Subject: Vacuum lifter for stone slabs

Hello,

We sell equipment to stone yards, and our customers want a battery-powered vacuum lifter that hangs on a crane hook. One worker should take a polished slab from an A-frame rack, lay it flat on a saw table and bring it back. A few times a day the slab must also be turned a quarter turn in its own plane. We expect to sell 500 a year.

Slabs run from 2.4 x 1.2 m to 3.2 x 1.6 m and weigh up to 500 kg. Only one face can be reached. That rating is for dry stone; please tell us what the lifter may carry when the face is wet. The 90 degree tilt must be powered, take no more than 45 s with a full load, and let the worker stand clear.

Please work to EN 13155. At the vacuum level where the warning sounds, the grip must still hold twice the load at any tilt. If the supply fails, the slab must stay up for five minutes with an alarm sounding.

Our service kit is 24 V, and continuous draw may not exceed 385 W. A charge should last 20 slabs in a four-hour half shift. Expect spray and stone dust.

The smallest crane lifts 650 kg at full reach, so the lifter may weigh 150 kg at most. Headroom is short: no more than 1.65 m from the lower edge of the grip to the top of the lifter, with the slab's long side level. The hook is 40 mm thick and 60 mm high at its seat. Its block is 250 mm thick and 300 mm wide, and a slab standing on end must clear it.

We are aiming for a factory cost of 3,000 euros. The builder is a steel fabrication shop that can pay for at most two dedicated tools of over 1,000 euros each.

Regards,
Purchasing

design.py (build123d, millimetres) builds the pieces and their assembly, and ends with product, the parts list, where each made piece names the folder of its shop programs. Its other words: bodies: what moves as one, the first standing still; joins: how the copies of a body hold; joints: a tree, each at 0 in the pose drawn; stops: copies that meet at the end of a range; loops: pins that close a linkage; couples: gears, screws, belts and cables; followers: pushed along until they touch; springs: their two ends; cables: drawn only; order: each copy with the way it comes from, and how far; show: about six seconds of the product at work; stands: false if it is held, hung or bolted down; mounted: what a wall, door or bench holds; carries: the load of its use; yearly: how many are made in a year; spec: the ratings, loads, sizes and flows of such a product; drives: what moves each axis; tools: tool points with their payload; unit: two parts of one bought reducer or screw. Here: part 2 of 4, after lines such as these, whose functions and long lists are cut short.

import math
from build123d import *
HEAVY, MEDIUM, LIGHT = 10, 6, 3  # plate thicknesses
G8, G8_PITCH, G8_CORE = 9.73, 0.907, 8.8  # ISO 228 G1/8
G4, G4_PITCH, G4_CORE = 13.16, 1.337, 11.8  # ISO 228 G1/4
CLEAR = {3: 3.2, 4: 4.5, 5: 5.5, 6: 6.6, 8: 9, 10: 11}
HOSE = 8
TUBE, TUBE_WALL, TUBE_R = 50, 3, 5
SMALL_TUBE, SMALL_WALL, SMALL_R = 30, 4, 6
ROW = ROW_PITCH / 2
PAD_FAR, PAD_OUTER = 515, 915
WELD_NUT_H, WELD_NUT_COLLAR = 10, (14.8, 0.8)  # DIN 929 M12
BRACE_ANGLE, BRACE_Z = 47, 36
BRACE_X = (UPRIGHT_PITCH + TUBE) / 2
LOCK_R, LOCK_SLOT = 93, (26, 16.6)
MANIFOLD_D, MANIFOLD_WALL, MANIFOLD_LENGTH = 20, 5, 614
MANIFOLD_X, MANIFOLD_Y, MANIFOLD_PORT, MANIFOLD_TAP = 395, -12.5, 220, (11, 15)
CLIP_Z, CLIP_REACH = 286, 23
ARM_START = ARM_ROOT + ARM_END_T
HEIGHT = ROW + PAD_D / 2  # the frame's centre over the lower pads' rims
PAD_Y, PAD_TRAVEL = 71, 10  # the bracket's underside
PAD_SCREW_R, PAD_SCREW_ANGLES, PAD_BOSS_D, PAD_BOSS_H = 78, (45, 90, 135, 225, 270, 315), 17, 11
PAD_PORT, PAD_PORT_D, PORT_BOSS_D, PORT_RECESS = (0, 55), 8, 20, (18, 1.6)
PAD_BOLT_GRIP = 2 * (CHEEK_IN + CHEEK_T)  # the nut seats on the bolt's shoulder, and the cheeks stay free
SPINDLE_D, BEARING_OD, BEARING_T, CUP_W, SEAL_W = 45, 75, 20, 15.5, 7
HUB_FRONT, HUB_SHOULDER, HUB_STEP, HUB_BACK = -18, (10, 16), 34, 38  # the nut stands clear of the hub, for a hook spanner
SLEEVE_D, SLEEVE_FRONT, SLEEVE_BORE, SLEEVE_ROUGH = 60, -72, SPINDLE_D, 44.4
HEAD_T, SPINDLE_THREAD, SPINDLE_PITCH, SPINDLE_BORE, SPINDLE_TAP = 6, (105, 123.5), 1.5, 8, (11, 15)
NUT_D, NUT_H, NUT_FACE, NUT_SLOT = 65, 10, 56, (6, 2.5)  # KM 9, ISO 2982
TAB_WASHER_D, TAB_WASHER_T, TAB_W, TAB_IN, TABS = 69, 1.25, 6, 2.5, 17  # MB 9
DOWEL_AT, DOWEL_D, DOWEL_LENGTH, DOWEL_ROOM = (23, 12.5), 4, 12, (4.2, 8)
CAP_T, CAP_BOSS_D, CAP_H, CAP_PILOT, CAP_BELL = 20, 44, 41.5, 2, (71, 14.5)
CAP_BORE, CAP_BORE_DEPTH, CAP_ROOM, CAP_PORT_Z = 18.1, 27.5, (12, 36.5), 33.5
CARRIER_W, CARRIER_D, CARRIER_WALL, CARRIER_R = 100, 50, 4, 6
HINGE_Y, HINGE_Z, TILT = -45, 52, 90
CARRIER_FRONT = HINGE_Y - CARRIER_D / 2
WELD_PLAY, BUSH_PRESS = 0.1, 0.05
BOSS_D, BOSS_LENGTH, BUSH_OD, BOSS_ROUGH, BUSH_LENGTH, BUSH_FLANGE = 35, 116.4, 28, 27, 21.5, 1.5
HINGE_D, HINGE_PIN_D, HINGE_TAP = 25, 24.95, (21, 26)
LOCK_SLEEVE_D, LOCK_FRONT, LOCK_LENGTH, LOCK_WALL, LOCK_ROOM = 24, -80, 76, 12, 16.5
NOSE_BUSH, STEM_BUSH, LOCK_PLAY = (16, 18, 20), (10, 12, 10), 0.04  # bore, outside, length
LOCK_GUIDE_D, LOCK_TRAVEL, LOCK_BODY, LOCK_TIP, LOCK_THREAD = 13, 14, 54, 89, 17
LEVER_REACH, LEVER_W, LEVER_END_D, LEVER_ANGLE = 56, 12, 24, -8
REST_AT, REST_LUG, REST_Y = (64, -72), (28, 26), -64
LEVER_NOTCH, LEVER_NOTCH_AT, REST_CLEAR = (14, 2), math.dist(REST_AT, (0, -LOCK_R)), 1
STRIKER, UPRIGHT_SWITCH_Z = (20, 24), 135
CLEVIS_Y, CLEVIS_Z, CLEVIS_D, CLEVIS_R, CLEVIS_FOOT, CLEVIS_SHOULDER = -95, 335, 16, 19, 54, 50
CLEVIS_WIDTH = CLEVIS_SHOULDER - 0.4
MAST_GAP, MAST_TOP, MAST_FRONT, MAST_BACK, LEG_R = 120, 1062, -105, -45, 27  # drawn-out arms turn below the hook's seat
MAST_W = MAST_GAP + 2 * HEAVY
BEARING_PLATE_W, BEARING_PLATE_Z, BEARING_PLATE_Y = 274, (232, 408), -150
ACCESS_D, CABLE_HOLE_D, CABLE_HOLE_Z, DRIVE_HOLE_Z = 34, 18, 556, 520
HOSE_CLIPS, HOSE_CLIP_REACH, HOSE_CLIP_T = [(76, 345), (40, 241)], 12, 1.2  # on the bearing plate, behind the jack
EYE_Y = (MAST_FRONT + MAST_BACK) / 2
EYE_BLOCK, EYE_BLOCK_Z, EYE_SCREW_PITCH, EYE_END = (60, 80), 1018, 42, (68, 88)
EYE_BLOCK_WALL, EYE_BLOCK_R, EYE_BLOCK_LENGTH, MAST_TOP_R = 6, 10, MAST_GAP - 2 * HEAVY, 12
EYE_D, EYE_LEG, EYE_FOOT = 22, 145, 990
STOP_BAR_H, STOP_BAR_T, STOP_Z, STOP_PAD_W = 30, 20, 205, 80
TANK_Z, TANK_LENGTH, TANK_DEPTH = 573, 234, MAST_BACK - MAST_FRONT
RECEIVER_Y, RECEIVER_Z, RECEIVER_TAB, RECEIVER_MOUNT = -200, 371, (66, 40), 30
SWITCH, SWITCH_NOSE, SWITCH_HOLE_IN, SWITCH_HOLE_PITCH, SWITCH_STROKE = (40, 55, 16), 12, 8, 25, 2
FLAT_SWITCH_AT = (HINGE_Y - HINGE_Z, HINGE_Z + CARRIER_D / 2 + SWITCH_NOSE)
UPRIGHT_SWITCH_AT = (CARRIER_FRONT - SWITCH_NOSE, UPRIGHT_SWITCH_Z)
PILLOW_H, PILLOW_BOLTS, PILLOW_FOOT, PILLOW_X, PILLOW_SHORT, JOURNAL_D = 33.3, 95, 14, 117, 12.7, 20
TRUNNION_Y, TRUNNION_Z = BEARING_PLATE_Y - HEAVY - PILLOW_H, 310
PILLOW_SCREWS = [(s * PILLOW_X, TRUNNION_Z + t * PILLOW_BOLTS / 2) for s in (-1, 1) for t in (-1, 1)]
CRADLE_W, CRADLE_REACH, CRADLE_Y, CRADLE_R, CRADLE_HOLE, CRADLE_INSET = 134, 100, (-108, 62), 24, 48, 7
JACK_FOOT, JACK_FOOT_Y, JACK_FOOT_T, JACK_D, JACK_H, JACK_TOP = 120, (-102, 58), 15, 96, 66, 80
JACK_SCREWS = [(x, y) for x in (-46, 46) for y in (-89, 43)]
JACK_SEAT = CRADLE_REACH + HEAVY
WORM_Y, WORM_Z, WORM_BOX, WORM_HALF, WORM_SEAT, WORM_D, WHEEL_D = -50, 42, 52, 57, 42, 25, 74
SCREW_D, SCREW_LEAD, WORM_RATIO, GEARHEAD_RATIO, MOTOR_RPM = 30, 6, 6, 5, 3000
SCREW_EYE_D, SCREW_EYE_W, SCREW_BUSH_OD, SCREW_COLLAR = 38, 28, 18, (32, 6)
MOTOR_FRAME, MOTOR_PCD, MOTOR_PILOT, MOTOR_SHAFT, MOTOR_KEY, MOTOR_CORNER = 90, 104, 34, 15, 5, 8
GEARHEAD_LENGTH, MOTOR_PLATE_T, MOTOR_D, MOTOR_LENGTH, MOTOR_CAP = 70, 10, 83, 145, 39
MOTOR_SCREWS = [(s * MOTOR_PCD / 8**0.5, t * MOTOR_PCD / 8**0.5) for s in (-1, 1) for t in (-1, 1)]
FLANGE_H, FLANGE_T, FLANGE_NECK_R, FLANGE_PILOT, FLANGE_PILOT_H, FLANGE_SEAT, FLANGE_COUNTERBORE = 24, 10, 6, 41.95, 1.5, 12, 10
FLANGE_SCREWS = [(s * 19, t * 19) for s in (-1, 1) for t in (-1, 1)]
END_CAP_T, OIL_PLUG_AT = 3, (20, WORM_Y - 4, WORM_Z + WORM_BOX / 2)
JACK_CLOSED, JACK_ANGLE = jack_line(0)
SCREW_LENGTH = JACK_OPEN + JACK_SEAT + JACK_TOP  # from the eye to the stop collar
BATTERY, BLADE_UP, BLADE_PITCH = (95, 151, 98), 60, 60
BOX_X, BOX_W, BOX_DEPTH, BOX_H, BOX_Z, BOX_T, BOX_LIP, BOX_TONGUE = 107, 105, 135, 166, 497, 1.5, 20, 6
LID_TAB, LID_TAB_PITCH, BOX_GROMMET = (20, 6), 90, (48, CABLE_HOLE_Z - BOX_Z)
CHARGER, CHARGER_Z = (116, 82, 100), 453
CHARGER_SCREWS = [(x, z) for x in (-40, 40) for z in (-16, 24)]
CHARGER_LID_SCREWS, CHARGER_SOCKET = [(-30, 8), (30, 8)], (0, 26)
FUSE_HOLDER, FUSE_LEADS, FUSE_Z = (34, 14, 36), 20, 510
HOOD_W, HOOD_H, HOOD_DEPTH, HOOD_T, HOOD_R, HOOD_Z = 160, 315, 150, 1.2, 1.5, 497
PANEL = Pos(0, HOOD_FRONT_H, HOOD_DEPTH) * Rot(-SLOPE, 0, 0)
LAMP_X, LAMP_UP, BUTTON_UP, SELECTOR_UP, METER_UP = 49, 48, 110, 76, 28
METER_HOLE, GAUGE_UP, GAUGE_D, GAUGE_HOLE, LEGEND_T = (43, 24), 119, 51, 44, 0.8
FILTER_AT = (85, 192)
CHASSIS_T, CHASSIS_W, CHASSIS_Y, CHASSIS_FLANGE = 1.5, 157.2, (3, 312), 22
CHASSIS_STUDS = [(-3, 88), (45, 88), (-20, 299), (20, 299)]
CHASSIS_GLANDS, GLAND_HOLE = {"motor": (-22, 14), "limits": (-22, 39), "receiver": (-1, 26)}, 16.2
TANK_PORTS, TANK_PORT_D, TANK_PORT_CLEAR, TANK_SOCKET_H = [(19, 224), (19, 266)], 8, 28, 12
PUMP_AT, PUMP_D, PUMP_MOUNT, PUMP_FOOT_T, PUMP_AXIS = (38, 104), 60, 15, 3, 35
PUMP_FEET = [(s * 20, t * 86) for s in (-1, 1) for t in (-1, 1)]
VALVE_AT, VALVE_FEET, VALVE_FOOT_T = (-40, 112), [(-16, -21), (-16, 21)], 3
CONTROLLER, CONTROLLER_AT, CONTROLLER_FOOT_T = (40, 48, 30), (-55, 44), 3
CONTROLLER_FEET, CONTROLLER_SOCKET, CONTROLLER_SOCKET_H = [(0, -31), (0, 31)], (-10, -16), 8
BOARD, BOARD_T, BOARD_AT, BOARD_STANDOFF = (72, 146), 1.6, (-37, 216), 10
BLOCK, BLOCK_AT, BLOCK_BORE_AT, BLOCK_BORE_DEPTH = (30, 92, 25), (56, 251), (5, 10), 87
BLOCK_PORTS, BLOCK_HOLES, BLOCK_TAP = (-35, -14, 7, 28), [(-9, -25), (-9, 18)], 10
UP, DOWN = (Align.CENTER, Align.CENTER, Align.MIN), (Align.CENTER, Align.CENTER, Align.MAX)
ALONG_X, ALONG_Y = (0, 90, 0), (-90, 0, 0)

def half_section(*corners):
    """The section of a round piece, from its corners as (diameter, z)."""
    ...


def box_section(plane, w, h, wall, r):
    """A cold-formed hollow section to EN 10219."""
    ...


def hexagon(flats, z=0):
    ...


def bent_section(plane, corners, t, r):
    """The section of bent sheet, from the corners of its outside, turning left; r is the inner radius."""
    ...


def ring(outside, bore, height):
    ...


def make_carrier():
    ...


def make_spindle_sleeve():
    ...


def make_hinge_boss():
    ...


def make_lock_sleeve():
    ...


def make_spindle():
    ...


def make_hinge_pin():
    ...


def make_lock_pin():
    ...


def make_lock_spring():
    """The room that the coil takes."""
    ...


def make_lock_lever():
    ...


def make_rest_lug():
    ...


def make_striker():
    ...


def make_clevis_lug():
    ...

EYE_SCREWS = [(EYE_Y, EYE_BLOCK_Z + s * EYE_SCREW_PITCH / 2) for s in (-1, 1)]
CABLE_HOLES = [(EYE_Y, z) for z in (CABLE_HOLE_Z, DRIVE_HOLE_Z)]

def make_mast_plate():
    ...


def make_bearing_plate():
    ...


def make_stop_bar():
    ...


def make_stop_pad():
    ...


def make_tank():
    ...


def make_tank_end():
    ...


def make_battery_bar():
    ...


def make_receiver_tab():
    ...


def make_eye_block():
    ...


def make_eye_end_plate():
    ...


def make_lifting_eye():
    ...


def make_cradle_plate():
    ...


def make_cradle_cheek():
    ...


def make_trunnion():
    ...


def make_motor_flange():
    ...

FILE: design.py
# ---- Bought: fasteners ----

SOCKET_HEADS = {4: (7, 3), 5: (8.5, 4), 6: (10, 5), 8: (13, 6), 10: (16, 8)}  # ISO 4762: head, key
HEXAGONS = {4: (7, 2.8, 3.2, 5), 6: (10, 4, 5.2, 7), 8: (13, 5.3, 6.8, 9.2), 12: (18, 7.5, 10.8, 14.4)}  # flats, head, nut, lock nut
WASHER_T = 1.6  # ISO 7089 M6 and M8, DIN 7349 M4


def shank(d, length):
    return half_section((0, 0), (d, 0), (d, 0.5 - length), (d - 1, -length), (0, -length))


def cap_screw(d, length):
    head, key = SOCKET_HEADS[d]
    with BuildPart() as screw:
        revolve(shank(d, length), Axis.Z)
        revolve(half_section((0, 0), (head, 0), (head, 0.9 * d), (head - 0.2 * d, d), (0, d)), Axis.Z)
        extrude(hexagon(key, d), -0.55 * d, mode=Mode.SUBTRACT)
    return screw.part


def button_screw(d, length, head, height):
    with BuildPart() as screw:
        revolve(shank(d, length), Axis.Z)
        revolve(half_section((0, 0), (head, 0), (head, 0.2 * height), (0.85 * head, 0.6 * height), (0.5 * head, height), (0, height)), Axis.Z)
        extrude(hexagon(0.6 * d, height), -0.6 * height, mode=Mode.SUBTRACT)
    return screw.part


def hexagon_blank(flats, height):
    return half_section((0, 0), (flats, 0), (1.2 * flats, 0.06 * flats), (1.2 * flats, height - 0.06 * flats), (flats, height), (0, height))


def hex_bolt(d, length):
    flats, height = HEXAGONS[d][:2]
    with BuildPart() as bolt:
        revolve(hexagon_blank(flats - 0.2, height), Axis.Z)
        extrude(hexagon(flats), height, mode=Mode.INTERSECT)
        revolve(shank(d, length), Axis.Z)
    return bolt.part


def nut(d, flats, height, collar=0):
    with BuildPart() as piece:
        revolve(hexagon_blank(flats - 0.2, height), Axis.Z)
        extrude(hexagon(flats), height, mode=Mode.INTERSECT)
        if collar:
            Cylinder(0.46 * flats, collar, align=UP)
        Hole(d / 2)
    return piece.part


def plain_nut(d):
    return nut(d, HEXAGONS[d][0], HEXAGONS[d][2])


def lock_nut(d):
    return nut(d, HEXAGONS[d][0], *HEXAGONS[d][2:])


def make_weld_nut():
    with BuildPart() as piece:
        add(nut(12, 19, WELD_NUT_H))
        Cylinder(WELD_NUT_COLLAR[0] / 2, WELD_NUT_COLLAR[1], align=DOWN)
        Hole(12 / 2)
    return piece.part


def stud(d, length, flange=0):
    with BuildPart() as piece:
        revolve(half_section((0, 0), (d, 0), (d, length - 0.5), (d - 1, length), (0, length)), Axis.Z)
        if flange:
            Cylinder(flange / 2, 1, align=UP)
    return piece.part


def set_screw(length):
    with BuildPart() as screw:
        revolve(shank(6, length), Axis.Z)
        extrude(hexagon(3), -3.5, mode=Mode.SUBTRACT)
    return screw.part


def clinch_nut(d, hole, body):
    with BuildPart() as piece:
        Cylinder(body / 2, 2, align=UP)
        Cylinder(hole / 2, 0.9, align=DOWN)
        Hole(d / 2)
    return piece.part


def make_wing_screw():
    with BuildPart() as screw:
        revolve(shank(5, 10), Axis.Z)
        Cone(5.5, 4.5, 6.5, align=UP)
        with BuildSketch(Plane.XZ):
            with Locations(Pos(7, 7) * Rot(0, 0, 45), Pos(-7, 7) * Rot(0, 0, -45)):
                SlotOverall(14, 8)
        extrude(amount=1.4, both=True)
    return screw.part


SHOULDERS = {10: (16, 7, 5, 8, 13), 16: (24, 11, 8, 12, 18)}  # ISO 7379: head, its height, key, thread, its length


def shoulder_screw(d, length):
    head, height, key, thread, tail = SHOULDERS[d]
    with BuildPart() as screw:
        revolve(half_section((0, height), (head - 2, height), (head, height - 1), (head, 0), (d - 0.03, 0), (d - 0.03, 0.3 - length), (d - 0.6, -length), (thread, -length),
                             (thread, 1 - length - tail), (thread - 2, -length - tail), (0, -length - tail)), Axis.Z)
        extrude(hexagon(key, height), -0.6 * height, mode=Mode.SUBTRACT)
    return screw.part


def make_spindle_nut():
    with BuildPart() as piece:
        revolve(half_section((SPINDLE_D, 0), (NUT_FACE, 0), (NUT_D, 2.5), (NUT_D, NUT_H), (SPINDLE_D, NUT_H)), Axis.Z)
        with PolarLocations(NUT_D / 2, 4):
            Box(2 * NUT_SLOT[1], NUT_SLOT[0], NUT_H, align=UP, mode=Mode.SUBTRACT)
    return piece.part


def make_tab_washer():
    """Its inner tab lies in the spindle's keyway, and one outer tab is bent up into a slot of the nut; the others are drawn flat"""
    floor, width = NUT_D / 2 - NUT_SLOT[1] + 0.1, TAB_W - 0.4
    with BuildPart() as washer:
        with BuildSketch():
            Circle(NUT_FACE / 2)
            with PolarLocations(0, TABS - 1, 360 / TABS, 360 - 360 / TABS):
                Rectangle(TAB_WASHER_D / 2, width, align=(Align.MIN, Align.CENTER))
            Rectangle(floor + TAB_WASHER_T, width, align=(Align.MIN, Align.CENTER))
            Circle(SPINDLE_D / 2 + 0.1, mode=Mode.SUBTRACT)
            with Locations((SPINDLE_D / 2, 0)):
                Rectangle(2 * TAB_IN, TAB_W)
        extrude(amount=TAB_WASHER_T)
        with Locations((floor, 0)):
            Box(TAB_WASHER_T, width, 6, align=(Align.MIN, Align.CENTER, Align.MIN))
    return washer.part


def make_ball_knob():
    with BuildPart() as knob:
        with Locations((0, 0, 10)):
            Sphere(12.5)
        split(bisect_by=Plane.XY)
        Cylinder(3, 12, align=UP, mode=Mode.SUBTRACT)
    return knob.part


def make_tube_plug():
    inside = TUBE - 2 * TUBE_WALL
    with BuildPart() as plug:
        with BuildSketch():
            RectangleRounded(TUBE, TUBE, TUBE_R)
        extrude(amount=5)
        chamfer(plug.faces().sort_by(Axis.Z)[-1].edges(), 1.5)
        extrude(box_section(Plane.XY, inside - 3, inside - 3, 2, 3), -14)
        for z in (-3, -7, -11):  # ribs
            extrude(box_section(Plane.XY.offset(z), inside + 0.08, inside + 0.08, 2.5, 3), -1.2)
    return plug.part


def make_pipe_clip():
    with BuildPart() as clip:
        with Locations(Location((0, 0, -MANIFOLD_Y), ALONG_Y)):
            Cylinder(-MANIFOLD_Y, 12)
        Box(CLIP_REACH + 7, 12, 2, align=(Align.MIN, Align.CENTER, Align.MIN))
        with Locations(Location((0, 0, -MANIFOLD_Y), ALONG_Y)):
            Hole(MANIFOLD_D / 2)
        with Locations((CLIP_REACH, 0)):
            Hole(8 / 2)
    return clip.part


def make_hose_clip():
    """The hose runs along y; drawn closed."""
    r = HOSE / 2 + HOSE_CLIP_T
    with BuildPart() as clip:
        with BuildSketch():
            with Locations((HOSE_CLIP_REACH, 0)):
                Circle(5)
            Rectangle(HOSE_CLIP_REACH, 10, align=(Align.MIN, Align.CENTER))
        extrude(amount=2 * HOSE_CLIP_T)
        with Locations(Location((0, 0, r), ALONG_Y)):
            Cylinder(r, 10)
            Hole(HOSE / 2)
        with Locations((HOSE_CLIP_REACH, 0)):
            Hole(4.4 / 2)
    return clip.part


def grommet(hole, wall):
    """It is pushed in by its cone, from the side of its flange."""
    with BuildPart() as piece:
        revolve(half_section((hole - 4, 2), (hole + 5, 2), (hole + 5, 0), (hole, 0), (hole, -wall), (hole + 1.4, -wall), (hole - 1, -wall - 3), (hole - 4, -wall - 3)), Axis.Z)
    return piece.part


def make_cable_gland():
    with BuildPart() as gland:
        extrude(hexagon(19), 3.5)
        revolve(half_section((0, -8), (16, -8), (16, 0), (15.2, 0), (15.2, 5.5), (21, 5.5), (21, 20), (15.2, 25), (0, 25)), Axis.Z)
        Hole(10 / 2)
    return gland.part


def rubber_mount(d, height, thread, depth, stud_length=0):
    with BuildPart() as mount:
        Cylinder(d / 2, height, align=UP)
        Cylinder(thread / 2, depth, align=UP, mode=Mode.SUBTRACT)
        with Locations((0, 0, height)):
            if stud_length:
                Cylinder(thread / 2, stud_length, align=UP)
            else:
                Cylinder(thread / 2, depth, align=DOWN, mode=Mode.SUBTRACT)
    return mount.part


# ---- Bought: bearings and seals ----

def o_ring(bore, cord):
    with BuildPart() as seal:
        Torus((bore + cord) / 2, cord / 2)
    return seal.part


def lip_seal(bore, outside, width):
    with BuildPart() as seal:
        revolve(half_section((outside, 0), (outside, width), (outside - 3, width), (outside - 3, 2), (bore + 4, 2), (bore + 4, width - 1), (bore, width - 1), (bore, width - 2.5), (bore + 2, 0)), Axis.Z)
    return seal.part


def wrapped_bush(bore, outside, length):
    with BuildPart() as bush:
        add(ring(outside + BUSH_PRESS, bore, length))
        chamfer(bush.faces().filter_by(GeomType.CYLINDER).sort_by(SortBy.AREA)[-1].edges().filter_by(GeomType.CIRCLE), 0.4)
    return bush.part


def make_hinge_bush():
    with BuildPart() as bush:
        revolve(half_section((HINGE_D, BUSH_FLANGE), (35, BUSH_FLANGE), (35, 0), (BUSH_OD + BUSH_PRESS, 0), (BUSH_OD + BUSH_PRESS, 2.5 - BUSH_LENGTH), (BUSH_OD - 1, BUSH_FLANGE - BUSH_LENGTH), (HINGE_D, BUSH_FLANGE - BUSH_LENGTH)), Axis.Z)
    return bush.part


def make_hub_bearing_cup():
    with BuildPart() as cup:
        revolve(half_section((63, 0), (BEARING_OD - 2, 0), (BEARING_OD, 1), (BEARING_OD, CUP_W), (71, CUP_W)), Axis.Z)
    return cup.part


def make_hub_bearing_cone():
    """Inner ring, rollers and cage as one"""
    with BuildPart() as cone:
        revolve(half_section((SPINDLE_D, 0), (54, 0), (54, 1.5), (63.7, 1.5), (70.9, CUP_W), (62, 17.5), (60, 17.5), (60, BEARING_T), (SPINDLE_D + 2, BEARING_T), (SPINDLE_D, BEARING_T - 1)), Axis.Z)
    return cone.part


PILLOW_TOP, PILLOW_RING, GRUB_Z, GRUB_LENGTH = 66, (28.2, 31), 27, 6
GRUBS = [Rot(0, 0, a) * Location((JOURNAL_D / 2 + GRUB_LENGTH, 0, GRUB_Z), ALONG_X) for a in (-60, 60)]


def make_pillow_block():
    """The shaft lies along y, the bolts along x; housing and the insert's outer ring."""
    with BuildPart() as housing:
        with BuildSketch():
            RectangleRounded(127, 38, 10)
        extrude(amount=PILLOW_FOOT)
        fillet(housing.edges().group_by(Axis.Z)[-1], 2)
        with BuildSketch(Plane.XZ):
            with Locations((0, PILLOW_H)):
                Circle(31.7)
            Polygon((-35.5, 7), (35.5, 7), (31.7, PILLOW_H), (-31.7, PILLOW_H), align=None)
        extrude(amount=11, both=True)
        with Locations((0, 0, PILLOW_TOP)):
            Cylinder(5, 6, align=DOWN)
            Hole(6 / 2, 7)
        with Locations(Location((0, 0, PILLOW_H), ALONG_Y)):
            Hole((PILLOW_RING[0] + 0.1) / 2)
            with Locations(Pos(0, 0, 11), Pos(0, 0, -11) * Rot(180, 0, 0)):
                Cylinder(44 / 2, 2.5, align=DOWN, mode=Mode.SUBTRACT)
        with BuildSketch():
            with GridLocations(PILLOW_BOLTS, 0, 2, 1):
                SlotOverall(18, 13)
        extrude(amount=PILLOW_FOOT, mode=Mode.SUBTRACT)
    return housing.part


def make_grease_nipple():
    with BuildPart() as nipple:
        extrude(hexagon(7), 3)
        revolve(shank(6, 5), Axis.Z)
        with Locations((0, 0, 5.5)):
            Sphere(3.25)
    return nipple.part


def make_pillow_ring():
    with BuildPart() as inner:
        add(ring(PILLOW_RING[0], JOURNAL_D, PILLOW_RING[1]))
        with Locations(*GRUBS):
            Hole(6 / 2, GRUB_LENGTH + 2)
    return inner.part


# ---- Bought: screw jack (z along the screw, from its foot) and gear motor ----

THRUST, WHEEL_Z, JACK_ROOM, WORM_BEARING, WORM_SEAL = (40, 60, 13), (33, 51), 82, (38, 9), (47.5, 7)


def make_jack_housing():
    with BuildPart() as housing:
        with BuildSketch():
            with Locations((0, sum(JACK_FOOT_Y) / 2)):
                RectangleRounded(JACK_FOOT, JACK_FOOT_Y[1] - JACK_FOOT_Y[0], 12)
        extrude(amount=JACK_FOOT_T)
        fillet(housing.edges().group_by(Axis.Z)[-1], 2.5)
        Cylinder(JACK_D / 2, JACK_H, align=UP)
        Box(JACK_D, -WORM_Y, JACK_H, align=(Align.CENTER, Align.MAX, Align.MIN))
        with BuildSketch(Plane.YZ):
            with Locations((WORM_Y, WORM_Z)):
                RectangleRounded(WORM_BOX, WORM_BOX, FLANGE_NECK_R)
        extrude(amount=WORM_HALF, both=True)
        with Locations((0, WORM_Y)):
            Box(JACK_D, WORM_BOX, WORM_Z, align=UP)
        with BuildSketch(Plane.YZ):
            Polygon((0, JACK_FOOT_T), (JACK_FOOT_Y[1] - 2, JACK_FOOT_T), (JACK_D / 2 + 1, JACK_H - 6), (0, JACK_H - 6), align=None)
        extrude(amount=3.5, both=True)
        revolve(half_section((0, 0), (SCREW_D + 2, 0), (SCREW_D + 2, 6), (THRUST[0] + 4, 8), (THRUST[0] + 4, WHEEL_Z[0] - THRUST[2]), (THRUST[1], WHEEL_Z[0] - THRUST[2]), (THRUST[1], WHEEL_Z[0] - 7),
                             (JACK_ROOM, WHEEL_Z[0] - 7), (JACK_ROOM, JACK_H), (JACK_D, JACK_H), (JACK_D, JACK_TOP), (0, JACK_TOP)), Axis.Z, mode=Mode.SUBTRACT)
        with Locations(*[Location((s * WORM_HALF, WORM_Y, WORM_Z), (0, s * 90, 0)) for s in (-1, 1)]):
            CounterBoreHole(36 / 2, WORM_SEAT / 2, WORM_HALF - WORM_BEARING[0], WORM_HALF)
        with Locations(*[Location((s * WORM_HALF, WORM_Y + y, WORM_Z + z), (0, s * 90, 0)) for s in (-1, 1) for y, z in FLANGE_SCREWS]):
            Hole(5 / 2, 12)
        with Locations(OIL_PLUG_AT):
            Hole(G8 / 2, 10)
        with Locations(*JACK_SCREWS):
            Hole(CLEAR[10] / 2)
    return housing.part


def make_jack_cover():
    seat = WHEEL_Z[1] + THRUST[2] + 0.1
    with BuildPart() as cover:
        revolve(half_section((SCREW_D + 0.6, JACK_TOP), (46, JACK_TOP), (52, JACK_TOP - 4), (JACK_D - 6, JACK_TOP - 5), (JACK_D, JACK_TOP - 8), (JACK_D, JACK_H), (JACK_ROOM, JACK_H), (JACK_ROOM, seat - 6),
                             (THRUST[1], seat - 6), (THRUST[1], seat), (THRUST[0] + 2, seat), (THRUST[0] + 2, JACK_H + 2), (SCREW_D + 0.6, JACK_H + 2)), Axis.Z)
    return cover.part


def make_jack_end_cap():
    with BuildPart() as cap:
        with BuildSketch():
            RectangleRounded(WORM_BOX, WORM_BOX, FLANGE_NECK_R)
        extrude(amount=END_CAP_T)
        Hole(WORM_D / 2 + 0.5)
        with Locations(*FLANGE_SCREWS):
            Hole(CLEAR[5] / 2)
    return cap.part


def make_jack_wheel():
    """A bronze worm wheel whose bore is the nut; its teeth are left off"""
    low, high = WHEEL_Z
    with BuildPart() as wheel:
        revolve(half_section((SCREW_D + 0.1, low - 20), (THRUST[0], low - 20), (THRUST[0], low), (WHEEL_D + 4, low), (WHEEL_D + 4, low + 2), (WHEEL_D, low + 7), (WHEEL_D, high - 7), (WHEEL_D + 4, high - 2),
                             (WHEEL_D + 4, high), (THRUST[0], high), (THRUST[0], high + 15), (SCREW_D + 0.1, high + 15)), Axis.Z)
    return wheel.part


def make_jack_thrust_bearing():
    return ring(THRUST[1], THRUST[0] + 0.1, THRUST[2])


def make_jack_worm_bearing():
    return ring(WORM_SEAT, WORM_D + 0.06, WORM_BEARING[1])


def make_jack_worm():
    mouth = WORM_HALF + FLANGE_H - 5
    with BuildPart() as worm:
        revolve(half_section((0, -95), (MOTOR_SHAFT - 2, -95), (MOTOR_SHAFT, -94), (MOTOR_SHAFT, -WORM_HALF), (WORM_D, -WORM_HALF), (WORM_D, -WORM_BEARING[0]), (30, -WORM_BEARING[0]), (30, -32), (WORM_D, -30),
                             (WORM_D, 30), (30, 32), (30, WORM_BEARING[0]), (WORM_D, WORM_BEARING[0]), (WORM_D, mouth), (MOTOR_SHAFT, mouth), (MOTOR_SHAFT, mouth - 33), (0, mouth - 33)), Axis.Z)
        with Locations((MOTOR_SHAFT / 2, 0, mouth)):
            Box(MOTOR_KEY - 0.4, MOTOR_KEY, 33, align=DOWN, mode=Mode.SUBTRACT)
        with Locations((-MOTOR_SHAFT / 2, 0, -78)):
            Box(6, MOTOR_KEY, 25, mode=Mode.SUBTRACT)  # for a hand crank
    return worm.part


def make_jack_screw():
    """From the eye; the thread is drawn as rings"""
    start, root = 45, SCREW_D - SCREW_LEAD - 1
    turns = [(d, start + k * SCREW_LEAD + z) for k in range(int((SCREW_LENGTH - start) / SCREW_LEAD)) for d, z in ((SCREW_D, 0), (SCREW_D, 2.2), (root, 4.1))]
    with BuildPart() as screw:
        revolve(half_section((0, 0), (SCREW_EYE_W - 2, 0), (SCREW_EYE_W - 2, 26), (SCREW_D, 30), *turns, (SCREW_D, turns[-1][1] + 1.9), (SCREW_D, SCREW_LENGTH), (SCREW_COLLAR[0], SCREW_LENGTH),
                             (SCREW_COLLAR[0], SCREW_LENGTH + SCREW_COLLAR[1] - 1.5), (SCREW_COLLAR[0] - 3, SCREW_LENGTH + SCREW_COLLAR[1]), (20, SCREW_LENGTH + SCREW_COLLAR[1]),
                             (20, SCREW_LENGTH + 3), (0, SCREW_LENGTH + 3)), Axis.Z)
        with Locations(Rot(*ALONG_X)):
            Cylinder(SCREW_EYE_D / 2, SCREW_EYE_W)
            Hole(SCREW_BUSH_OD / 2, SCREW_EYE_W)
    return screw.part


def motor_block(length):
    with BuildPart() as block:
        with BuildSketch():
            RectangleRounded(MOTOR_FRAME, MOTOR_FRAME, MOTOR_CORNER)
        extrude(amount=length)
        with Locations(*MOTOR_SCREWS):
            Hole(CLEAR[6] / 2)
    return block.part


def make_gearhead():
    with BuildPart() as head:
        add(motor_block(GEARHEAD_LENGTH))
        Cylinder(MOTOR_PILOT / 2 - 0.02, 3, align=DOWN)
        Hole(MOTOR_SHAFT / 2 + 0.05, 20)
    return head.part


def make_motor_shaft():
    with BuildPart() as shaft:
        revolve(half_section((0, 20), (MOTOR_SHAFT, 20), (MOTOR_SHAFT, -35), (MOTOR_SHAFT - 2, -36), (0, -36)), Axis.Z)
        with Locations((MOTOR_SHAFT / 2 - 0.5, 0, -8)):
            Box(MOTOR_KEY, MOTOR_KEY, 25, align=DOWN)
    return shaft.part


def make_motor_body():
    with BuildPart() as body:
        Cylinder(MOTOR_D / 2, MOTOR_LENGTH, align=UP)
        with Locations(Location((0, MOTOR_D / 2 - 1, 9), ALONG_Y)):
            Cone(7, 5, 10, align=UP)  # the cable leaves here
    return body.part


def make_motor_cap():
    with BuildPart() as cap:
        Cylinder(MOTOR_D / 2, MOTOR_CAP, align=UP)
        fillet(cap.edges().sort_by(Axis.Z)[-1], 6)
        with Locations(*[Location((0, s * MOTOR_D / 2, 15), (-s * 90, 0, 0)) for s in (-1, 1)]):
            Hole(8, 4)
    return cap.part


def make_brush_cap():
    with BuildPart() as cap:
        Cylinder(8, 4.5, align=UP)
        with Locations((0, 0, 4.5)):
            Box(16, 1.5, 3, mode=Mode.SUBTRACT)
    return cap.part


# ---- Bought: air fittings, with the thread toward -z ----
# Their ISO 7 taper threads are coated with sealant and need no flat seat; they are drawn parallel

ELBOW_H, ELBOW_REACH, FITTING_H, COUPLER_LENGTH, GUARD_LENGTH, COCK_H, COCK_REACH = 15.5, 23.5, 19, 44, 35, 17, 30


def straight_fitting(tube):
    with BuildPart() as fitting:
        extrude(hexagon(13), 7)
        revolve(shank(G8, 6), Axis.Z)
        Cylinder(tube / 2 + 2.2, FITTING_H, align=UP)
        with Locations((0, 0, FITTING_H)):
            CounterBoreHole(tube / 2 - 1, tube / 2 + 0.1, 15)
    return fitting.part


def elbow(thread, flats):
    with BuildPart() as fitting:
        extrude(hexagon(flats), 5.5)
        revolve(shank(thread, 7 if thread == G4 else 4.5), Axis.Z)
        Cylinder(6.2, ELBOW_H, align=UP)
        with Locations(Location((0, 0, ELBOW_H), ALONG_X)):
            Sphere(7.6)
            Cylinder(7.2, ELBOW_REACH - 2.5, align=UP)
            Cylinder(6, ELBOW_REACH, align=UP)
        Hole(2.8, ELBOW_H + 3)
        with Locations(Location((ELBOW_REACH, 0, ELBOW_H), ALONG_X)):
            CounterBoreHole(2.5, HOSE / 2 + 0.1, 16, ELBOW_REACH)
    return fitting.part


def make_coupler():
    with BuildPart() as coupler:
        extrude(hexagon(14), 9)
        revolve(shank(G8, 4.5), Axis.Z)
        revolve(half_section((0, 0), (12, 0), (12, 12), (16, 13), (16, 30), (12, 31), (12, 35), (0, 35)), Axis.Z)
        extrude(hexagon(13, 35), COUPLER_LENGTH - 35)
        Hole(2.5)
    return coupler.part


def make_hose_guard():
    return ring(12, HOSE + 0.2, GUARD_LENGTH)


def cock_stem(play):
    with BuildPart() as stem:
        revolve(half_section((0, 0), (4 + play, 0), (4 + play, play - 2), (8 + play, play - 2), (8 + play, -3.5 - play), (0, -3.5 - play)), Axis.Z)
    return stem.part


def make_pad_cock():
    with BuildPart() as cock:
        extrude(hexagon(14), 6)
        revolve(shank(G8, 8), Axis.Z)
        Cylinder(6.5, COCK_H + 8, align=UP)
        with Locations(Location((0, 0, COCK_H), ALONG_X)):
            Cylinder(6, COCK_REACH, align=UP)
        Hole(2.8, COCK_H + 3)
        with Locations(Location((COCK_REACH, 0, COCK_H), ALONG_X)):
            CounterBoreHole(2.5, HOSE / 2 + 0.1, 16, COCK_REACH)
        with Locations((0, 0, COCK_H + 8)):
            add(cock_stem(0.05), mode=Mode.SUBTRACT)
    return cock.part


def make_cock_handle():
    """Its one wing swings away from the rail."""
    with BuildPart() as handle:
        Cylinder(7, 5, align=UP)
        add(cock_stem(0))
        with BuildSketch(Plane.XY.offset(1)):
            with Locations((7, 0)):
                SlotOverall(24, 7)
        extrude(amount=8)
    return handle.part


def make_tank_fitting():
    with BuildPart() as fitting:
        extrude(hexagon(17), 6)
        revolve(shank(G4, 7), Axis.Z)
        with BuildSketch(Plane.XY.offset(6)):
            SlotOverall(25, 12, rotation=90)
        extrude(amount=24)
        Hole(4, 16)
        with Locations((0, -6.5, 30), (0, 6.5, 30)):
            Hole(3.1, 18)
    return fitting.part


def make_check_valve():
    with BuildPart() as valve:
        extrude(hexagon(14), 22)
        revolve(shank(G8, 6), Axis.Z)
        with Locations(Location((0, 0, 15), ALONG_Y)):
            Cylinder(5.5, 22, align=UP)
            Cylinder(3.1, 22, align=UP, mode=Mode.SUBTRACT)
        Hole(2.5, 17)
    return valve.part


def make_port_plug():
    with BuildPart() as plug:
        revolve(shank(G8, 7), Axis.Z)
        Cylinder(7, 3, align=UP)
        extrude(hexagon(5, 3), -5, mode=Mode.SUBTRACT)
    return plug.part


PUMP_INLET, VALVE_PORTS, FILTER_OUT = (-14, 62, PUMP_AXIS + PUMP_D / 2), [(-2, 0), (16, 0)], 33


def make_pump():
    with BuildPart() as pump:
        with BuildSketch():
            RectangleRounded(PUMP_D - 4, 186, 6)
        extrude(amount=PUMP_FOOT_T)
        Box(30, 140, PUMP_AXIS, align=UP)
        with Locations(Location((0, 0, PUMP_AXIS), ALONG_Y)):
            Cylinder(PUMP_D / 2 - 0.5, 152)
        with BuildSketch(Plane.XZ.offset(-78)):
            with Locations((0, PUMP_AXIS)):
                RectangleRounded(PUMP_D, PUMP_D, 6)
        extrude(amount=32)
        with Locations(PUMP_INLET):
            Hole(G8 / 2, 9)
        with Locations((-PUMP_INLET[0], *PUMP_INLET[1:])):
            Cone(6, 4.5, 12, align=UP)  # exhaust silencer
        with Locations(*PUMP_FEET):
            Hole(CLEAR[4] / 2)
    return pump.part


def make_release_valve():
    with BuildPart() as valve:
        with Locations((8, 0)):
            Box(40, 28, 28, align=UP)
        with Locations((-23, 0, 2)):
            Box(22, 24, 32, align=UP)  # coil
        with Locations((VALVE_FEET[0][0], 0)):
            Box(16, 54, VALVE_FOOT_T, align=UP)
        with Locations(*[(x, y, 28) for x, y in VALVE_PORTS]):
            Cylinder(6, 12, align=UP)
            Hole(3.1, 12)
        with Locations(*VALVE_FEET):
            Hole(CLEAR[4] / 2)
    return valve.part


def vacuum_switch(thread):
    with BuildPart() as switch:
        extrude(hexagon(17), 10)
        revolve(shank(thread, 7), Axis.Z)
        revolve(half_section((0, 10), (20, 10), (20, 34), (14, 40), (0, 40)), Axis.Z)
        Hole(1.5, 8)
    return switch.part


def make_filter_head():
    """The wall lies on z = 0, y is up."""
    with BuildPart() as head:
        Cylinder(11, 14, align=UP)
        revolve(shank(16, 13), Axis.Z)
        with BuildSketch(Plane.ZX.offset(-6)):
            with Locations((FILTER_OUT, 0)):
                RectangleRounded(44, 42, 6)
        extrude(amount=24)
        with Locations(Location((0, -14, FILTER_OUT), ALONG_Y)):
            Cylinder(23, 10, align=UP)
            with PolarLocations(23, 12, 15):
                Box(2, 3, 10, align=UP)  # ribs on the bowl's ring
            Cylinder(17, 22, align=UP, mode=Mode.SUBTRACT)
            Cylinder(G4 / 2, 32, align=UP, mode=Mode.SUBTRACT)
        Hole(3.1, FILTER_OUT)
    return head.part


def make_filter_bowl():
    with BuildPart() as bowl:
        revolve(half_section((40, 0), (40, -72), (32, -80), (12, -80), (12, -90), (0, -90), (0, -77), (30, -77), (34, -71), (34, 0)), Axis.Z)
        for angle in range(45, 405, 90):  # the windows of its guard
            with BuildSketch(Plane.YZ.rotated((0, 0, angle)).offset(18.5)):
                with Locations((0, -36)):
                    SlotOverall(54, 7, rotation=90)
            extrude(amount=2, mode=Mode.SUBTRACT)
    return bowl.part


# ---- Bought: electrics; a panel's face lies on z = 0 ----

GAUGE_BACK, POINTER_ANGLE, DIAL = 22, 117, (-45, 225)  # the dial runs from 0 to -100 kPa
BEZEL_H, BEZEL_SCREWS = 6, [(23 * math.cos(math.radians(a)), 23 * math.sin(math.radians(a))) for a in (45, 135)]


def make_gauge():
    with BuildPart() as gauge:
        revolve(half_section((0, 1), (42, 1), (42, BEZEL_H), (GAUGE_D - 2, BEZEL_H), (GAUGE_D, BEZEL_H - 2), (GAUGE_D, 0), (GAUGE_HOLE - 0.4, 0), (GAUGE_HOLE - 0.4, -GAUGE_BACK), (12, -GAUGE_BACK), (12, -36),
                             (4.2, -36), (4.2, -24), (0, -24)), Axis.Z)
        with Locations(*[(x, y, BEZEL_H) for x, y in BEZEL_SCREWS]):
            Hole(2 / 2, 4.5)
    return gauge.part


def make_gauge_dial():
    with BuildPart() as dial:
        Cylinder(21, 1, align=UP)
        with Locations((0, 0, 1)):
            with PolarLocations(17, 11, DIAL[0], DIAL[1] - DIAL[0], endpoint=True):
                Box(5, 0.8, 0.8, mode=Mode.SUBTRACT)
    return dial.part


def make_gauge_pointer():
    with BuildPart() as pointer:
        Cylinder(2.5, 2, align=UP)
        with BuildSketch(Plane.XY.offset(1)):
            Polygon((-6, -1.2), (16, -0.4), (16, 0.4), (-6, 1.2), align=None)
        extrude(amount=0.6)
    return pointer.part


def make_gauge_clamp():
    with BuildPart() as clamp:
        extrude(bent_section(Plane.XZ, [(-26, GAUGE_BACK + 2 - HOOD_T), (-26, 0), (26, 0), (26, GAUGE_BACK + 2 - HOOD_T)], 1.5, 1.5), 10, both=True)
        Hole(12.5 / 2)
    return clamp.part


def make_lamp():
    with BuildPart() as lamp:
        revolve(half_section((0, 13), (22, 12.5), (27, 10), (27, 4), (29, 4), (29, 0), (22, 0), (22, -16), (20, -16), (20, -40), (0, -40)), Axis.Z)
    return lamp.part


def make_button():
    with BuildPart() as button:
        revolve(half_section((0, 7), (10, 6.5), (12, 5), (12, 3), (16, 2), (16, 0), (12, 0), (12, -14), (10, -14), (10, -22), (0, -22)), Axis.Z)
    return button.part


def make_selector():
    with BuildPart() as selector:
        revolve(half_section((0, 8), (24, 8), (28, 5), (28, 0), (22, 0), (22, -16), (20, -16), (20, -46), (0, -46)), Axis.Z)
        with BuildSketch(Plane.XY.offset(8)):
            SlotOverall(28, 8, rotation=105)
        extrude(amount=14, taper=4)
    return selector.part


def legend_plate(width, below, above, hole):
    with BuildPart() as plate:
        with BuildSketch():
            Polygon((-width / 2, -below), (width / 2, -below), (width / 2, above - 24), (7, above), (-7, above), (-width / 2, above - 24), align=None)
            Circle(hole / 2, mode=Mode.SUBTRACT)
        extrude(amount=LEGEND_T)
    return plate.part


def make_voltmeter():
    w, h = METER_HOLE[0] - 0.2, METER_HOLE[1] - 0.2
    with BuildPart() as meter:
        Box(w + 3.2, h + 3.2, 2.5, align=UP)
        Box(w, h, 18, align=DOWN)
        with Locations((0, 0, 2.5)):
            Box(w - 8, h - 8, 1, mode=Mode.SUBTRACT)
        with BuildSketch(Plane.XZ):
            Polygon((-w / 2 - 0.6, -HOOD_T), (-w / 2, -6), (w / 2, -6), (w / 2 + 0.6, -HOOD_T), align=None)  # snaps
        extrude(amount=4, both=True)
    return meter.part


def make_motor_controller():
    w, length, height = CONTROLLER
    with BuildPart() as controller:
        with BuildSketch():
            RectangleRounded(w, length + 24, 4)
        extrude(amount=CONTROLLER_FOOT_T)
        Box(w, length, height, align=UP)
        with Locations((0, 0, height)):
            with GridLocations(6, 0, 5, 1):
                Box(3, length / 3, 10, mode=Mode.SUBTRACT)  # cooling fins
        with Locations((*CONTROLLER_SOCKET, height)):
            Box(16, 9, CONTROLLER_SOCKET_H, align=UP)  # the motor's keyed socket
        with Locations(*CONTROLLER_FEET):
            Hole(CLEAR[4] / 2)
    return controller.part


def make_charge_socket():
    with BuildPart() as socket:
        revolve(half_section((0, -2), (12, -2), (12, 6), (15, 6), (15, 2), (19, 2), (19, 0), (16, 0), (16, -10), (12, -10), (12, -15), (0, -15)), Axis.Z)
        with Locations((0, 0, -2)):
            with PolarLocations(3.2, 3):
                Cylinder(0.75, 6, align=UP)
    return socket.part


def make_battery():
    with BuildPart() as battery:
        Box(*BATTERY)
        fillet(battery.edges(), 3)
        with Locations(*[(BATTERY[0] / 2 + 3, BLADE_UP, s * BLADE_PITCH / 2) for s in (-1, 1)]):
            Box(6, 12, 6.3)  # blade terminals
    return battery.part


def make_battery_fuse():
    """It hangs on its two leads, which leave at z = 0."""
    with BuildPart() as holder:
        Box(*FUSE_HOLDER, align=DOWN)
        fillet(holder.edges().filter_by(Axis.Z), 4)
    return holder.part


def make_charger():
    with BuildPart() as charger:
        with BuildSketch():
            RectangleRounded(*CHARGER[:2], 4)
        extrude(amount=CHARGER[2])
        chamfer(charger.faces().sort_by(Axis.Z)[-1].edges(), 2)
        with Locations(*CHARGER_SCREWS):
            Hole(5 / 2, 9)
        with Locations(*[(x, y, CHARGER[2]) for x, y in CHARGER_LID_SCREWS]):
            Hole(4 / 2, 8)
        with Locations((*CHARGER_SOCKET, CHARGER[2])):
            Hole(16 / 2, 15)
    return charger.part


def make_limit_switch():
    w, length, t = SWITCH
    with BuildPart() as switch:
        with BuildSketch():
            RectangleRounded(w, length, 2, align=(Align.CENTER, Align.MAX))
        extrude(amount=t)
        with Locations(Location((0, 0, t / 2), ALONG_Y)):
            Cylinder(6, 6, align=UP)
            Hole(3.55, 8)
        with Locations(Location((0, -length, t / 2), ALONG_Y)):
            Cylinder(5, 6, align=DOWN)
        with Locations(*[(s * SWITCH_HOLE_PITCH / 2, -SWITCH_HOLE_IN) for s in (-1, 1)]):
            Hole(4 / 2)
    return switch.part


def make_limit_plunger():
    with BuildPart() as plunger:
        Cylinder(3.5, SWITCH_NOSE + SWITCH_STROKE + 5, align=DOWN)
        fillet(plunger.edges().sort_by(Axis.Z)[-1], 2)
    return plunger.part


RECEIVER_BASE, RECEIVER_COVER, RECEIVER_TOP = (68, 76, 42), (74, 104, 35), 39


def make_receiver_base():
    w, h, depth = RECEIVER_BASE
    with BuildPart() as base:
        with BuildSketch():
            with Locations((0, RECEIVER_TOP - h / 2)):
                RectangleRounded(w, h, 8)
        extrude(amount=depth)
        chamfer(base.faces().sort_by(Axis.Z)[0].edges(), 5)
        with Locations(Location((0, RECEIVER_TOP - h, depth / 2 + 2), ALONG_Y)):
            Cylinder(11, 22, align=DOWN)  # cable gland
        Hole(8 / 2, 12)
    return base.part


def make_receiver_cover():
    w, h, depth = RECEIVER_COVER
    with BuildPart() as cover:
        with BuildSketch():
            with Locations((0, RECEIVER_TOP - h / 2)):
                RectangleRounded(w, h, 12)
        extrude(amount=depth)
        chamfer(cover.faces().sort_by(Axis.Z)[-1].edges(), 8)
        with Locations(*[(s * w / 2, RECEIVER_TOP - h / 2 + t * 24, depth / 2) for s in (-1, 1) for t in (-1, 1)]):
            Cylinder(5, depth, mode=Mode.SUBTRACT)
    return cover.part


def make_receiver_aerial():
    with BuildPart() as aerial:
        revolve(half_section((0, 0), (12, 0), (10, 30), (14, 34), (14, 42), (9, 45), (0, 45)), Axis.Z)
    return aerial.part


# ---- Where things stand ----

FRONT, BACK, LEFT, RIGHT, TOP, BOTTOM = (0, -1, 0), (0, 1, 0), (-1, 0, 0), (1, 0, 0), (0, 0, 1), (0, 0, -1)
SIDES = (-1, 1)
CORNERS = [(-1, 1), (1, 1), (-1, -1), (1, -1)]  # (side, row)
FLIP = Rot(180, 0, 0)

def spot(x, y, z):
    return [x, y, z + HEIGHT]


def at(x, y, z, up=FRONT, right=None):
    """A piece's origin there, its z toward up and its x toward right."""
    return Location(Plane(spot(x, y, z), x_dir=right or (BACK if up[0] else RIGHT), z_dir=up))


def point(place, *local):
    return list((place * Pos(*local)).position)


def way(place, *local):
    return list((place * Pos(*local)).position - place.position)


def brace_place(side, row):
    along = (side * math.cos(math.radians(BRACE_ANGLE)), 0, row * math.sin(math.radians(BRACE_ANGLE)))
    return at(side * BRACE_X, SMALL_TUBE / 2, row * BRACE_Z, (0, -side * row, 0), along)


# Each pad: x, row, the side of its cock (1: up), and the way its hose leaves
PADS = [(x, row, port * row, out) for row in (1, -1) for x, port, out in ((-PAD_OUTER, -1, 1), (-PAD_FAR, 1, 1), (PAD_FAR, 1, -1), (PAD_OUTER, -1, -1))]
PAD_PLACES = [at(x, PAD_Y, row * ROW, FRONT, (port, 0, 0)) for x, row, port, _ in PADS]
COCKS = [at(x, PAD_Y - PAD_BOSS_H, row * ROW + port * PAD_PORT[1], FRONT, (out, 0, 0)) for x, row, port, out in PADS]
HANDLES = [p * Pos(0, 0, COCK_H + 8) * Rot(0, 0, 0 if out == port else 180) for p, (_, _, port, out) in zip(COCKS, PADS)]
PAD_BOLTS = [at(x, TUBE / 2, row * ROW - port * PAD_BOLT_GRIP / 2, (0, 0, -port)) for x, row, port, _ in PADS]  # they draw out on the side away from the cock
ARMS = [at(s * ARM_START, TUBE / 2, r * ROW, FRONT, (s, 0, 0)) for s, r in CORNERS]
MANIFOLDS = [at(s * MANIFOLD_X, MANIFOLD_Y, 0, (0, 0, s), (s, 0, 0)) for s in SIDES]
CLIPS = [at(s * MANIFOLD_X, 0, r * CLIP_Z, FRONT, (s, 0, 0)) for s, r in CORNERS]
END_ELBOWS = [at(s * MANIFOLD_X, MANIFOLD_Y, r * MANIFOLD_LENGTH / 2, (0, 0, r), (s, 0, 0)) for s, r in CORNERS]
FEED_ELBOWS = [at(s * MANIFOLD_X, MANIFOLD_Y + MANIFOLD_D / 2, 0, BACK, (-s, 0, 0)) for s in SIDES]
COUPLERS = [at(s * (MANIFOLD_X + MANIFOLD_D / 2), MANIFOLD_Y, r * MANIFOLD_PORT, (s, 0, 0)) for s, r in CORNERS]
HUB, SPINDLE, LOCK = at(0, 0, 0, BACK), at(0, SLEEVE_FRONT, 0, BACK), at(0, LOCK_FRONT, -LOCK_R, BACK)
CAP = HUB * Pos(0, 0, HUB_BACK)
CAP_FITTINGS = [at(s * CAP_BOSS_D / 2, HUB_BACK + CAP_PORT_Z, 0, (s, 0, 0), TOP) for s in SIDES]
CUPS = [HUB * Pos(0, 0, HUB_SHOULDER[0]) * FLIP, HUB * Pos(0, 0, HUB_SHOULDER[1])]
CENTRE_ELBOW = at(0, SLEEVE_FRONT - HEAD_T, 0, FRONT, TOP)
LEVER = at(0, LOCK_FRONT, -LOCK_R) * Rot(0, 0, LEVER_ANGLE)
REST_HEAD = LOCK_FRONT - LOCK_TRAVEL + REST_CLEAR + 8
CLIP_PLACES = [at(x, BEARING_PLATE_Y - HEAVY, z) for x, z in HOSE_CLIPS]
SWITCHES = [at(MAST_GAP / 2, *UPRIGHT_SWITCH_AT, LEFT, TOP), at(-MAST_GAP / 2, *FLAT_SWITCH_AT, RIGHT, FRONT)]
SWITCH_SEATS = [p * Pos(s * SWITCH_HOLE_PITCH / 2, -SWITCH_HOLE_IN, -HEAVY) * FLIP for p in SWITCHES for s in SIDES]
PILLOWS = [at(s * PILLOW_X, BEARING_PLATE_Y - HEAVY, TRUNNION_Z, FRONT, TOP) for s in SIDES]
INSERTS = [at(s * (PILLOW_X - PILLOW_SHORT), TRUNNION_Y, TRUNNION_Z, (s, 0, 0), FRONT) for s in SIDES]
CRADLE = at(0, TRUNNION_Y, TRUNNION_Z) * Rot(JACK_ANGLE, 0, 0)
JACK = CRADLE * Pos(0, 0, JACK_SEAT)
WORM = JACK * Location((0, WORM_Y, WORM_Z), ALONG_X)
FLANGE, END_CAP = WORM * Pos(0, 0, WORM_HALF), WORM * FLIP * Pos(0, 0, WORM_HALF)
MOTOR = FLANGE * Pos(0, 0, FLANGE_H)
MOTOR_BODY = MOTOR * Pos(0, 0, GEARHEAD_LENGTH + MOTOR_PLATE_T)
BOXES = [at(s * BOX_X, MAST_BACK - BOX_DEPTH / 2, BOX_Z, (s, 0, 0), FRONT) for s in SIDES]
BATTERIES = [at(s * (BOX_X + BOX_T + BATTERY[2] / 2), MAST_BACK - BOX_T - BATTERY[0] / 2, BOX_Z - BOX_H / 2 + BOX_T + BATTERY[1] / 2, LEFT, FRONT) for s in SIDES]
FUSES = [at(s * (BOX_X + BOX_T + BATTERY[2] / 2 + BLADE_PITCH / 2 - FUSE_LEADS / 2), MAST_BACK - BOX_DEPTH / 2 - BOX_GROMMET[0], FUSE_Z, TOP, (s, 0, 0)) for s in SIDES]
RECEIVER_SEAT = at(-BEARING_PLATE_W / 2 - MEDIUM, RECEIVER_Y, RECEIVER_Z, LEFT, FRONT)
RECEIVER = RECEIVER_SEAT * Pos(0, 0, RECEIVER_MOUNT)
CONTROL = at(0, MAST_FRONT, HOOD_Z)
DESK, GAUGE = CONTROL * PANEL, CONTROL * Pos(0, GAUGE_UP, HOOD_DEPTH)
DECK = CONTROL * Pos(0, 0, CHASSIS_T)
PUMP = DECK * Pos(*PUMP_AT, PUMP_MOUNT)
VALVE, DISTRIBUTOR, BOARD_PLACE = DECK * Pos(VALVE_AT), DECK * Pos(BLOCK_AT), CONTROL * Pos(*BOARD_AT, BOARD_STANDOFF)
BLOCK_TOPS = [DISTRIBUTOR * Pos(BLOCK_BORE_AT[0], y, BLOCK[2]) for y in BLOCK_PORTS]
CONTROLLER_PLACE, GLANDS = DECK * Pos(CONTROLLER_AT), [DECK * Pos(p) for p in CHASSIS_GLANDS.values()]
TANK_FITTING, PUMP_SWITCH = [CONTROL * Pos(*p, TANK_SOCKET_H) for p in TANK_PORTS]
CHARGER_PLACE = at(0, MAST_BACK, CHARGER_Z)


def on_side(side, out, up):
    """On the outside of the control box's left or right wall."""
    return at(side * HOOD_W / 2, MAST_FRONT - out, HOOD_Z + up, (side, 0, 0), (0, side, 0))


FILTER = on_side(1, *FILTER_AT)
FILTER_ELBOW = FILTER * Location((0, 18, FILTER_OUT), ALONG_Y) * Rot(0, 0, 180)
BEHIND = Pos(0, 0, -HOOD_T) * FLIP
LAMPS = [DESK * Pos(s * LAMP_X, LAMP_UP) for s in SIDES]
BUTTONS = [DESK * Pos(s * LAMP_X, BUTTON_UP) for s in SIDES]
SELECTOR = DESK * Pos(0, SELECTOR_UP)
GAUGE_CLAMP = GAUGE * Pos(0, 0, -GAUGE_BACK - 2)


def copies(places, piece):
    return [place * piece for place in places]


def on(place, places, z=0):
    return [place * Pos(x, y, z) for x, y in places]


if __name__ == "__main__":
    m10x25, m10x20, m5x12, m4x8 = cap_screw(10, 25), cap_screw(10, 20), cap_screw(5, 12), cap_screw(4, 8)
    weld_stud, m8_nut, m8_washer, big_elbow, lamp, button = stud(6, 12, 7.5), lock_nut(8), ring(16, 8.4, WASHER_T), elbow(G4, 16), make_lamp(), make_button()
    assembly = Compound(children=[
        *copies([at(x, 0, 0, RIGHT) for x in (-MAST_W / 2, MAST_GAP / 2)], make_mast_plate()),  # Mast plate
        at(0, BEARING_PLATE_Y, TRUNNION_Z) * make_bearing_plate(),  # Bearing plate-1
        at(0, CARRIER_FRONT - LIGHT, STOP_Z) * make_stop_bar(),  # Stop bar-1
        at(0, CARRIER_FRONT, STOP_Z) * make_stop_pad(),  # Stop pad-1
        at(0, EYE_Y, TANK_Z) * make_tank(),  # Tank-1
        *copies([at(0, EYE_Y, z, TOP) for z in (TANK_Z - LIGHT, TANK_Z + TANK_LENGTH)], make_tank_end()),  # Tank end
        *copies(on(CONTROL, TANK_PORTS), ring(20, G4, TANK_SOCKET_H)),  # Tank socket
        *copies(on(CONTROL, CHASSIS_STUDS), weld_stud),  # Tank stud
        at(0, MAST_BACK + MEDIUM, CHARGER_Z) * make_battery_bar(),  # Battery bar-1
        at(-BEARING_PLATE_W / 2 - MEDIUM, RECEIVER_Y, RECEIVER_Z, RIGHT) * make_receiver_tab(),  # Receiver tab-1
        at(0, EYE_Y, EYE_BLOCK_Z, TOP) * make_eye_block(),  # Eye block-1
        *copies([at(s * EYE_BLOCK_LENGTH / 2, EYE_Y, EYE_BLOCK_Z, (s, 0, 0)) for s in SIDES], make_eye_end_plate()),  # Eye end plate
        at(0, EYE_Y, EYE_FOOT, TOP) * make_lifting_eye(),  # Lifting eye-1
        *copies([at(s * MAST_W / 2, y, z, (s, 0, 0)) for s in SIDES for y, z in EYE_SCREWS], m10x25),  # Eye screw
        *copies(SWITCHES, make_limit_switch()),  # Limit switch
        *copies([p * Location((0, SWITCH_NOSE + out, SWITCH[2] / 2), ALONG_Y) for p, out in zip(SWITCHES, (0, SWITCH_STROKE))], make_limit_plunger()),  # Limit plunger
        *copies(SWITCH_SEATS, ring(12, 4.3, WASHER_T)),  # Switch washer
        *copies([p * Pos(0, 0, WASHER_T) for p in SWITCH_SEATS], cap_screw(4, 20)),  # Switch screw
        *copies([at(s * MAST_W / 2, y, z, (s, 0, 0)) for s in SIDES for y, z in CABLE_HOLES], grommet(CABLE_HOLE_D, HEAVY)),  # Mast grommet
        *copies(CLIP_PLACES, make_hose_clip()),  # Hose clip
        *copies([p * Pos(HOSE_CLIP_REACH, 0, 2 * HOSE_CLIP_T) for p in CLIP_PLACES], button_screw(4, 10, 7.6, 2.2)),  # Hose clip screw

        at(0, HINGE_Y, 0) * make_carrier(),  # Carrier-1
        SPINDLE * make_spindle_sleeve(),  # Spindle sleeve-1
        at(-BOSS_LENGTH / 2, HINGE_Y, HINGE_Z, RIGHT) * make_hinge_boss(),  # Hinge boss-1
        LOCK * make_lock_sleeve(),  # Lock sleeve-1
        *copies([at(x, CLEVIS_Y, CLEVIS_Z, RIGHT) for x in (-CLEVIS_WIDTH / 2, CLEVIS_WIDTH / 2 - HEAVY)], make_clevis_lug()),  # Clevis lug
        *copies([at(x, CARRIER_FRONT + STRIKER[0] / 2, z, RIGHT) for x, z in ((CARRIER_W / 2, UPRIGHT_SWITCH_Z), (-CARRIER_W / 2 - MEDIUM, 0))], make_striker()),  # Striker
        at(REST_AT[0], REST_Y + HEAVY, REST_AT[1]) * make_rest_lug(),  # Rest lug-1
        at(REST_AT[0], REST_HEAD, REST_AT[1]) * cap_screw(8, 30),  # Rest bolt-1
        at(REST_AT[0], REST_Y, REST_AT[1]) * plain_nut(8),  # Rest nut-1
        *copies([at(s * BOSS_LENGTH / 2, HINGE_Y, HINGE_Z, (s, 0, 0)) for s in SIDES], make_hinge_bush()),  # Hinge bush
        at(0, HINGE_Y, HINGE_Z, RIGHT) * make_hinge_pin(),  # Hinge pin-1
        *copies([at(s * MAST_W / 2, HINGE_Y, HINGE_Z, (s, 0, 0)) for s in SIDES], ring(30, 10.5, 2.5)),  # Hinge washer
        *copies([at(s * (MAST_W / 2 + 2.5), HINGE_Y, HINGE_Z, (s, 0, 0)) for s in SIDES], m10x20),  # Hinge screw with thread lock
        LOCK * wrapped_bush(*STEM_BUSH),  # Stem bush-1
        LOCK * Pos(0, 0, LOCK_LENGTH - NOSE_BUSH[2]) * wrapped_bush(*NOSE_BUSH),  # Nose bush-1
        LOCK * make_lock_pin(),  # Lock pin-1
        LOCK * Pos(0, 0, LOCK_WALL) * make_lock_spring(),  # Lock spring-1
        LEVER * make_lock_lever(),  # Lock lever-1
        LEVER * Pos(0, 0, MEDIUM) * m8_nut,  # Lever nut-1
        LEVER * Pos(LEVER_REACH, 0, 16) * set_screw(16),  # Knob stud-1
        LEVER * Pos(LEVER_REACH, 0, MEDIUM) * make_ball_knob(),  # Ball knob-1
        SPINDLE * make_spindle(),  # Spindle-1
        SPINDLE * Pos(*DOWEL_AT, -HEAD_T) * stud(DOWEL_D, DOWEL_LENGTH),  # Spindle dowel-1
        CENTRE_ELBOW * big_elbow,  # Centre elbow-1

        *copies(PILLOWS, make_pillow_block()),  # Pillow block
        *copies([p * Pos(0, 0, PILLOW_TOP) for p in PILLOWS], make_grease_nipple()),  # Grease nipple
        *copies(INSERTS, make_pillow_ring()),  # Pillow ring
        *copies([p * grub for p in INSERTS for grub in GRUBS], set_screw(GRUB_LENGTH)),  # Ring set screw
        *copies([at(x, BEARING_PLATE_Y - HEAVY - PILLOW_FOOT, z) for x, z in PILLOW_SCREWS], ring(25, 10.5, 4)),  # Pillow washer
        *copies([at(x, BEARING_PLATE_Y - HEAVY - PILLOW_FOOT - 4, z) for x, z in PILLOW_SCREWS], cap_screw(10, 30)),  # Pillow screw
        CRADLE * Pos(0, 0, CRADLE_REACH) * make_cradle_plate(),  # Cradle plate-1
        *copies([CRADLE * Location((x, 0, 0), ALONG_X) for x in (-CRADLE_W / 2, CRADLE_W / 2 - HEAVY)], make_cradle_cheek()),  # Cradle cheek
        *copies([CRADLE * Location((s * CRADLE_W / 2, 0, 0), (0, s * 90, 0)) for s in SIDES], make_trunnion()),  # Trunnion
        JACK * make_jack_housing(),  # Jack housing-1
        JACK * make_jack_cover(),  # Jack cover-1
        END_CAP * make_jack_end_cap(),  # Jack end cap-1
        *copies(on(END_CAP, FLANGE_SCREWS, END_CAP_T), m5x12),  # Jack cap screw
        JACK * Pos(OIL_PLUG_AT) * make_port_plug(),  # Jack oil plug-1
        JACK * make_jack_wheel(),  # Jack worm wheel-1
        *copies([JACK * Pos(0, 0, z) for z in (WHEEL_Z[0] - THRUST[2], WHEEL_Z[1])], make_jack_thrust_bearing()),  # Jack thrust bearing
        WORM * make_jack_worm(),  # Jack worm-1
        *copies([WORM * turn * Pos(0, 0, WORM_BEARING[0]) for turn in (FLIP, Pos())], make_jack_worm_bearing()),  # Jack worm bearing
        *copies([WORM * turn * Pos(0, 0, sum(WORM_SEAL)) * FLIP for turn in (FLIP, Pos())], lip_seal(WORM_D, WORM_SEAT, WORM_SEAL[1])),  # Jack seal
        CRADLE * Pos(0, 0, -JACK_CLOSED) * make_jack_screw(),  # Jack lead screw-1
        at(-SCREW_EYE_W / 2 + 1.5, CLEVIS_Y, CLEVIS_Z, RIGHT) * ring(SCREW_BUSH_OD + BUSH_PRESS, CLEVIS_D, SCREW_EYE_W - 3),  # Eye bush-1
        *copies(on(JACK, JACK_SCREWS, JACK_FOOT_T), m10x25),  # Jack foot screw
        at(-CLEVIS_WIDTH / 2, CLEVIS_Y, CLEVIS_Z, LEFT) * shoulder_screw(CLEVIS_D, CLEVIS_SHOULDER),  # Clevis screw-1
        at(CLEVIS_SHOULDER - CLEVIS_WIDTH / 2, CLEVIS_Y, CLEVIS_Z, RIGHT) * lock_nut(12),  # Clevis nut-1
        FLANGE * make_motor_flange(),  # Motor flange-1
        *copies(on(FLANGE, FLANGE_SCREWS, FLANGE_SEAT), cap_screw(5, 20)),  # Flange screw
        MOTOR * make_gearhead(),  # Motor gearhead-1
        MOTOR * make_motor_shaft(),  # Motor shaft-1
        MOTOR * Pos(0, 0, GEARHEAD_LENGTH) * motor_block(MOTOR_PLATE_T),  # Motor end shield-1
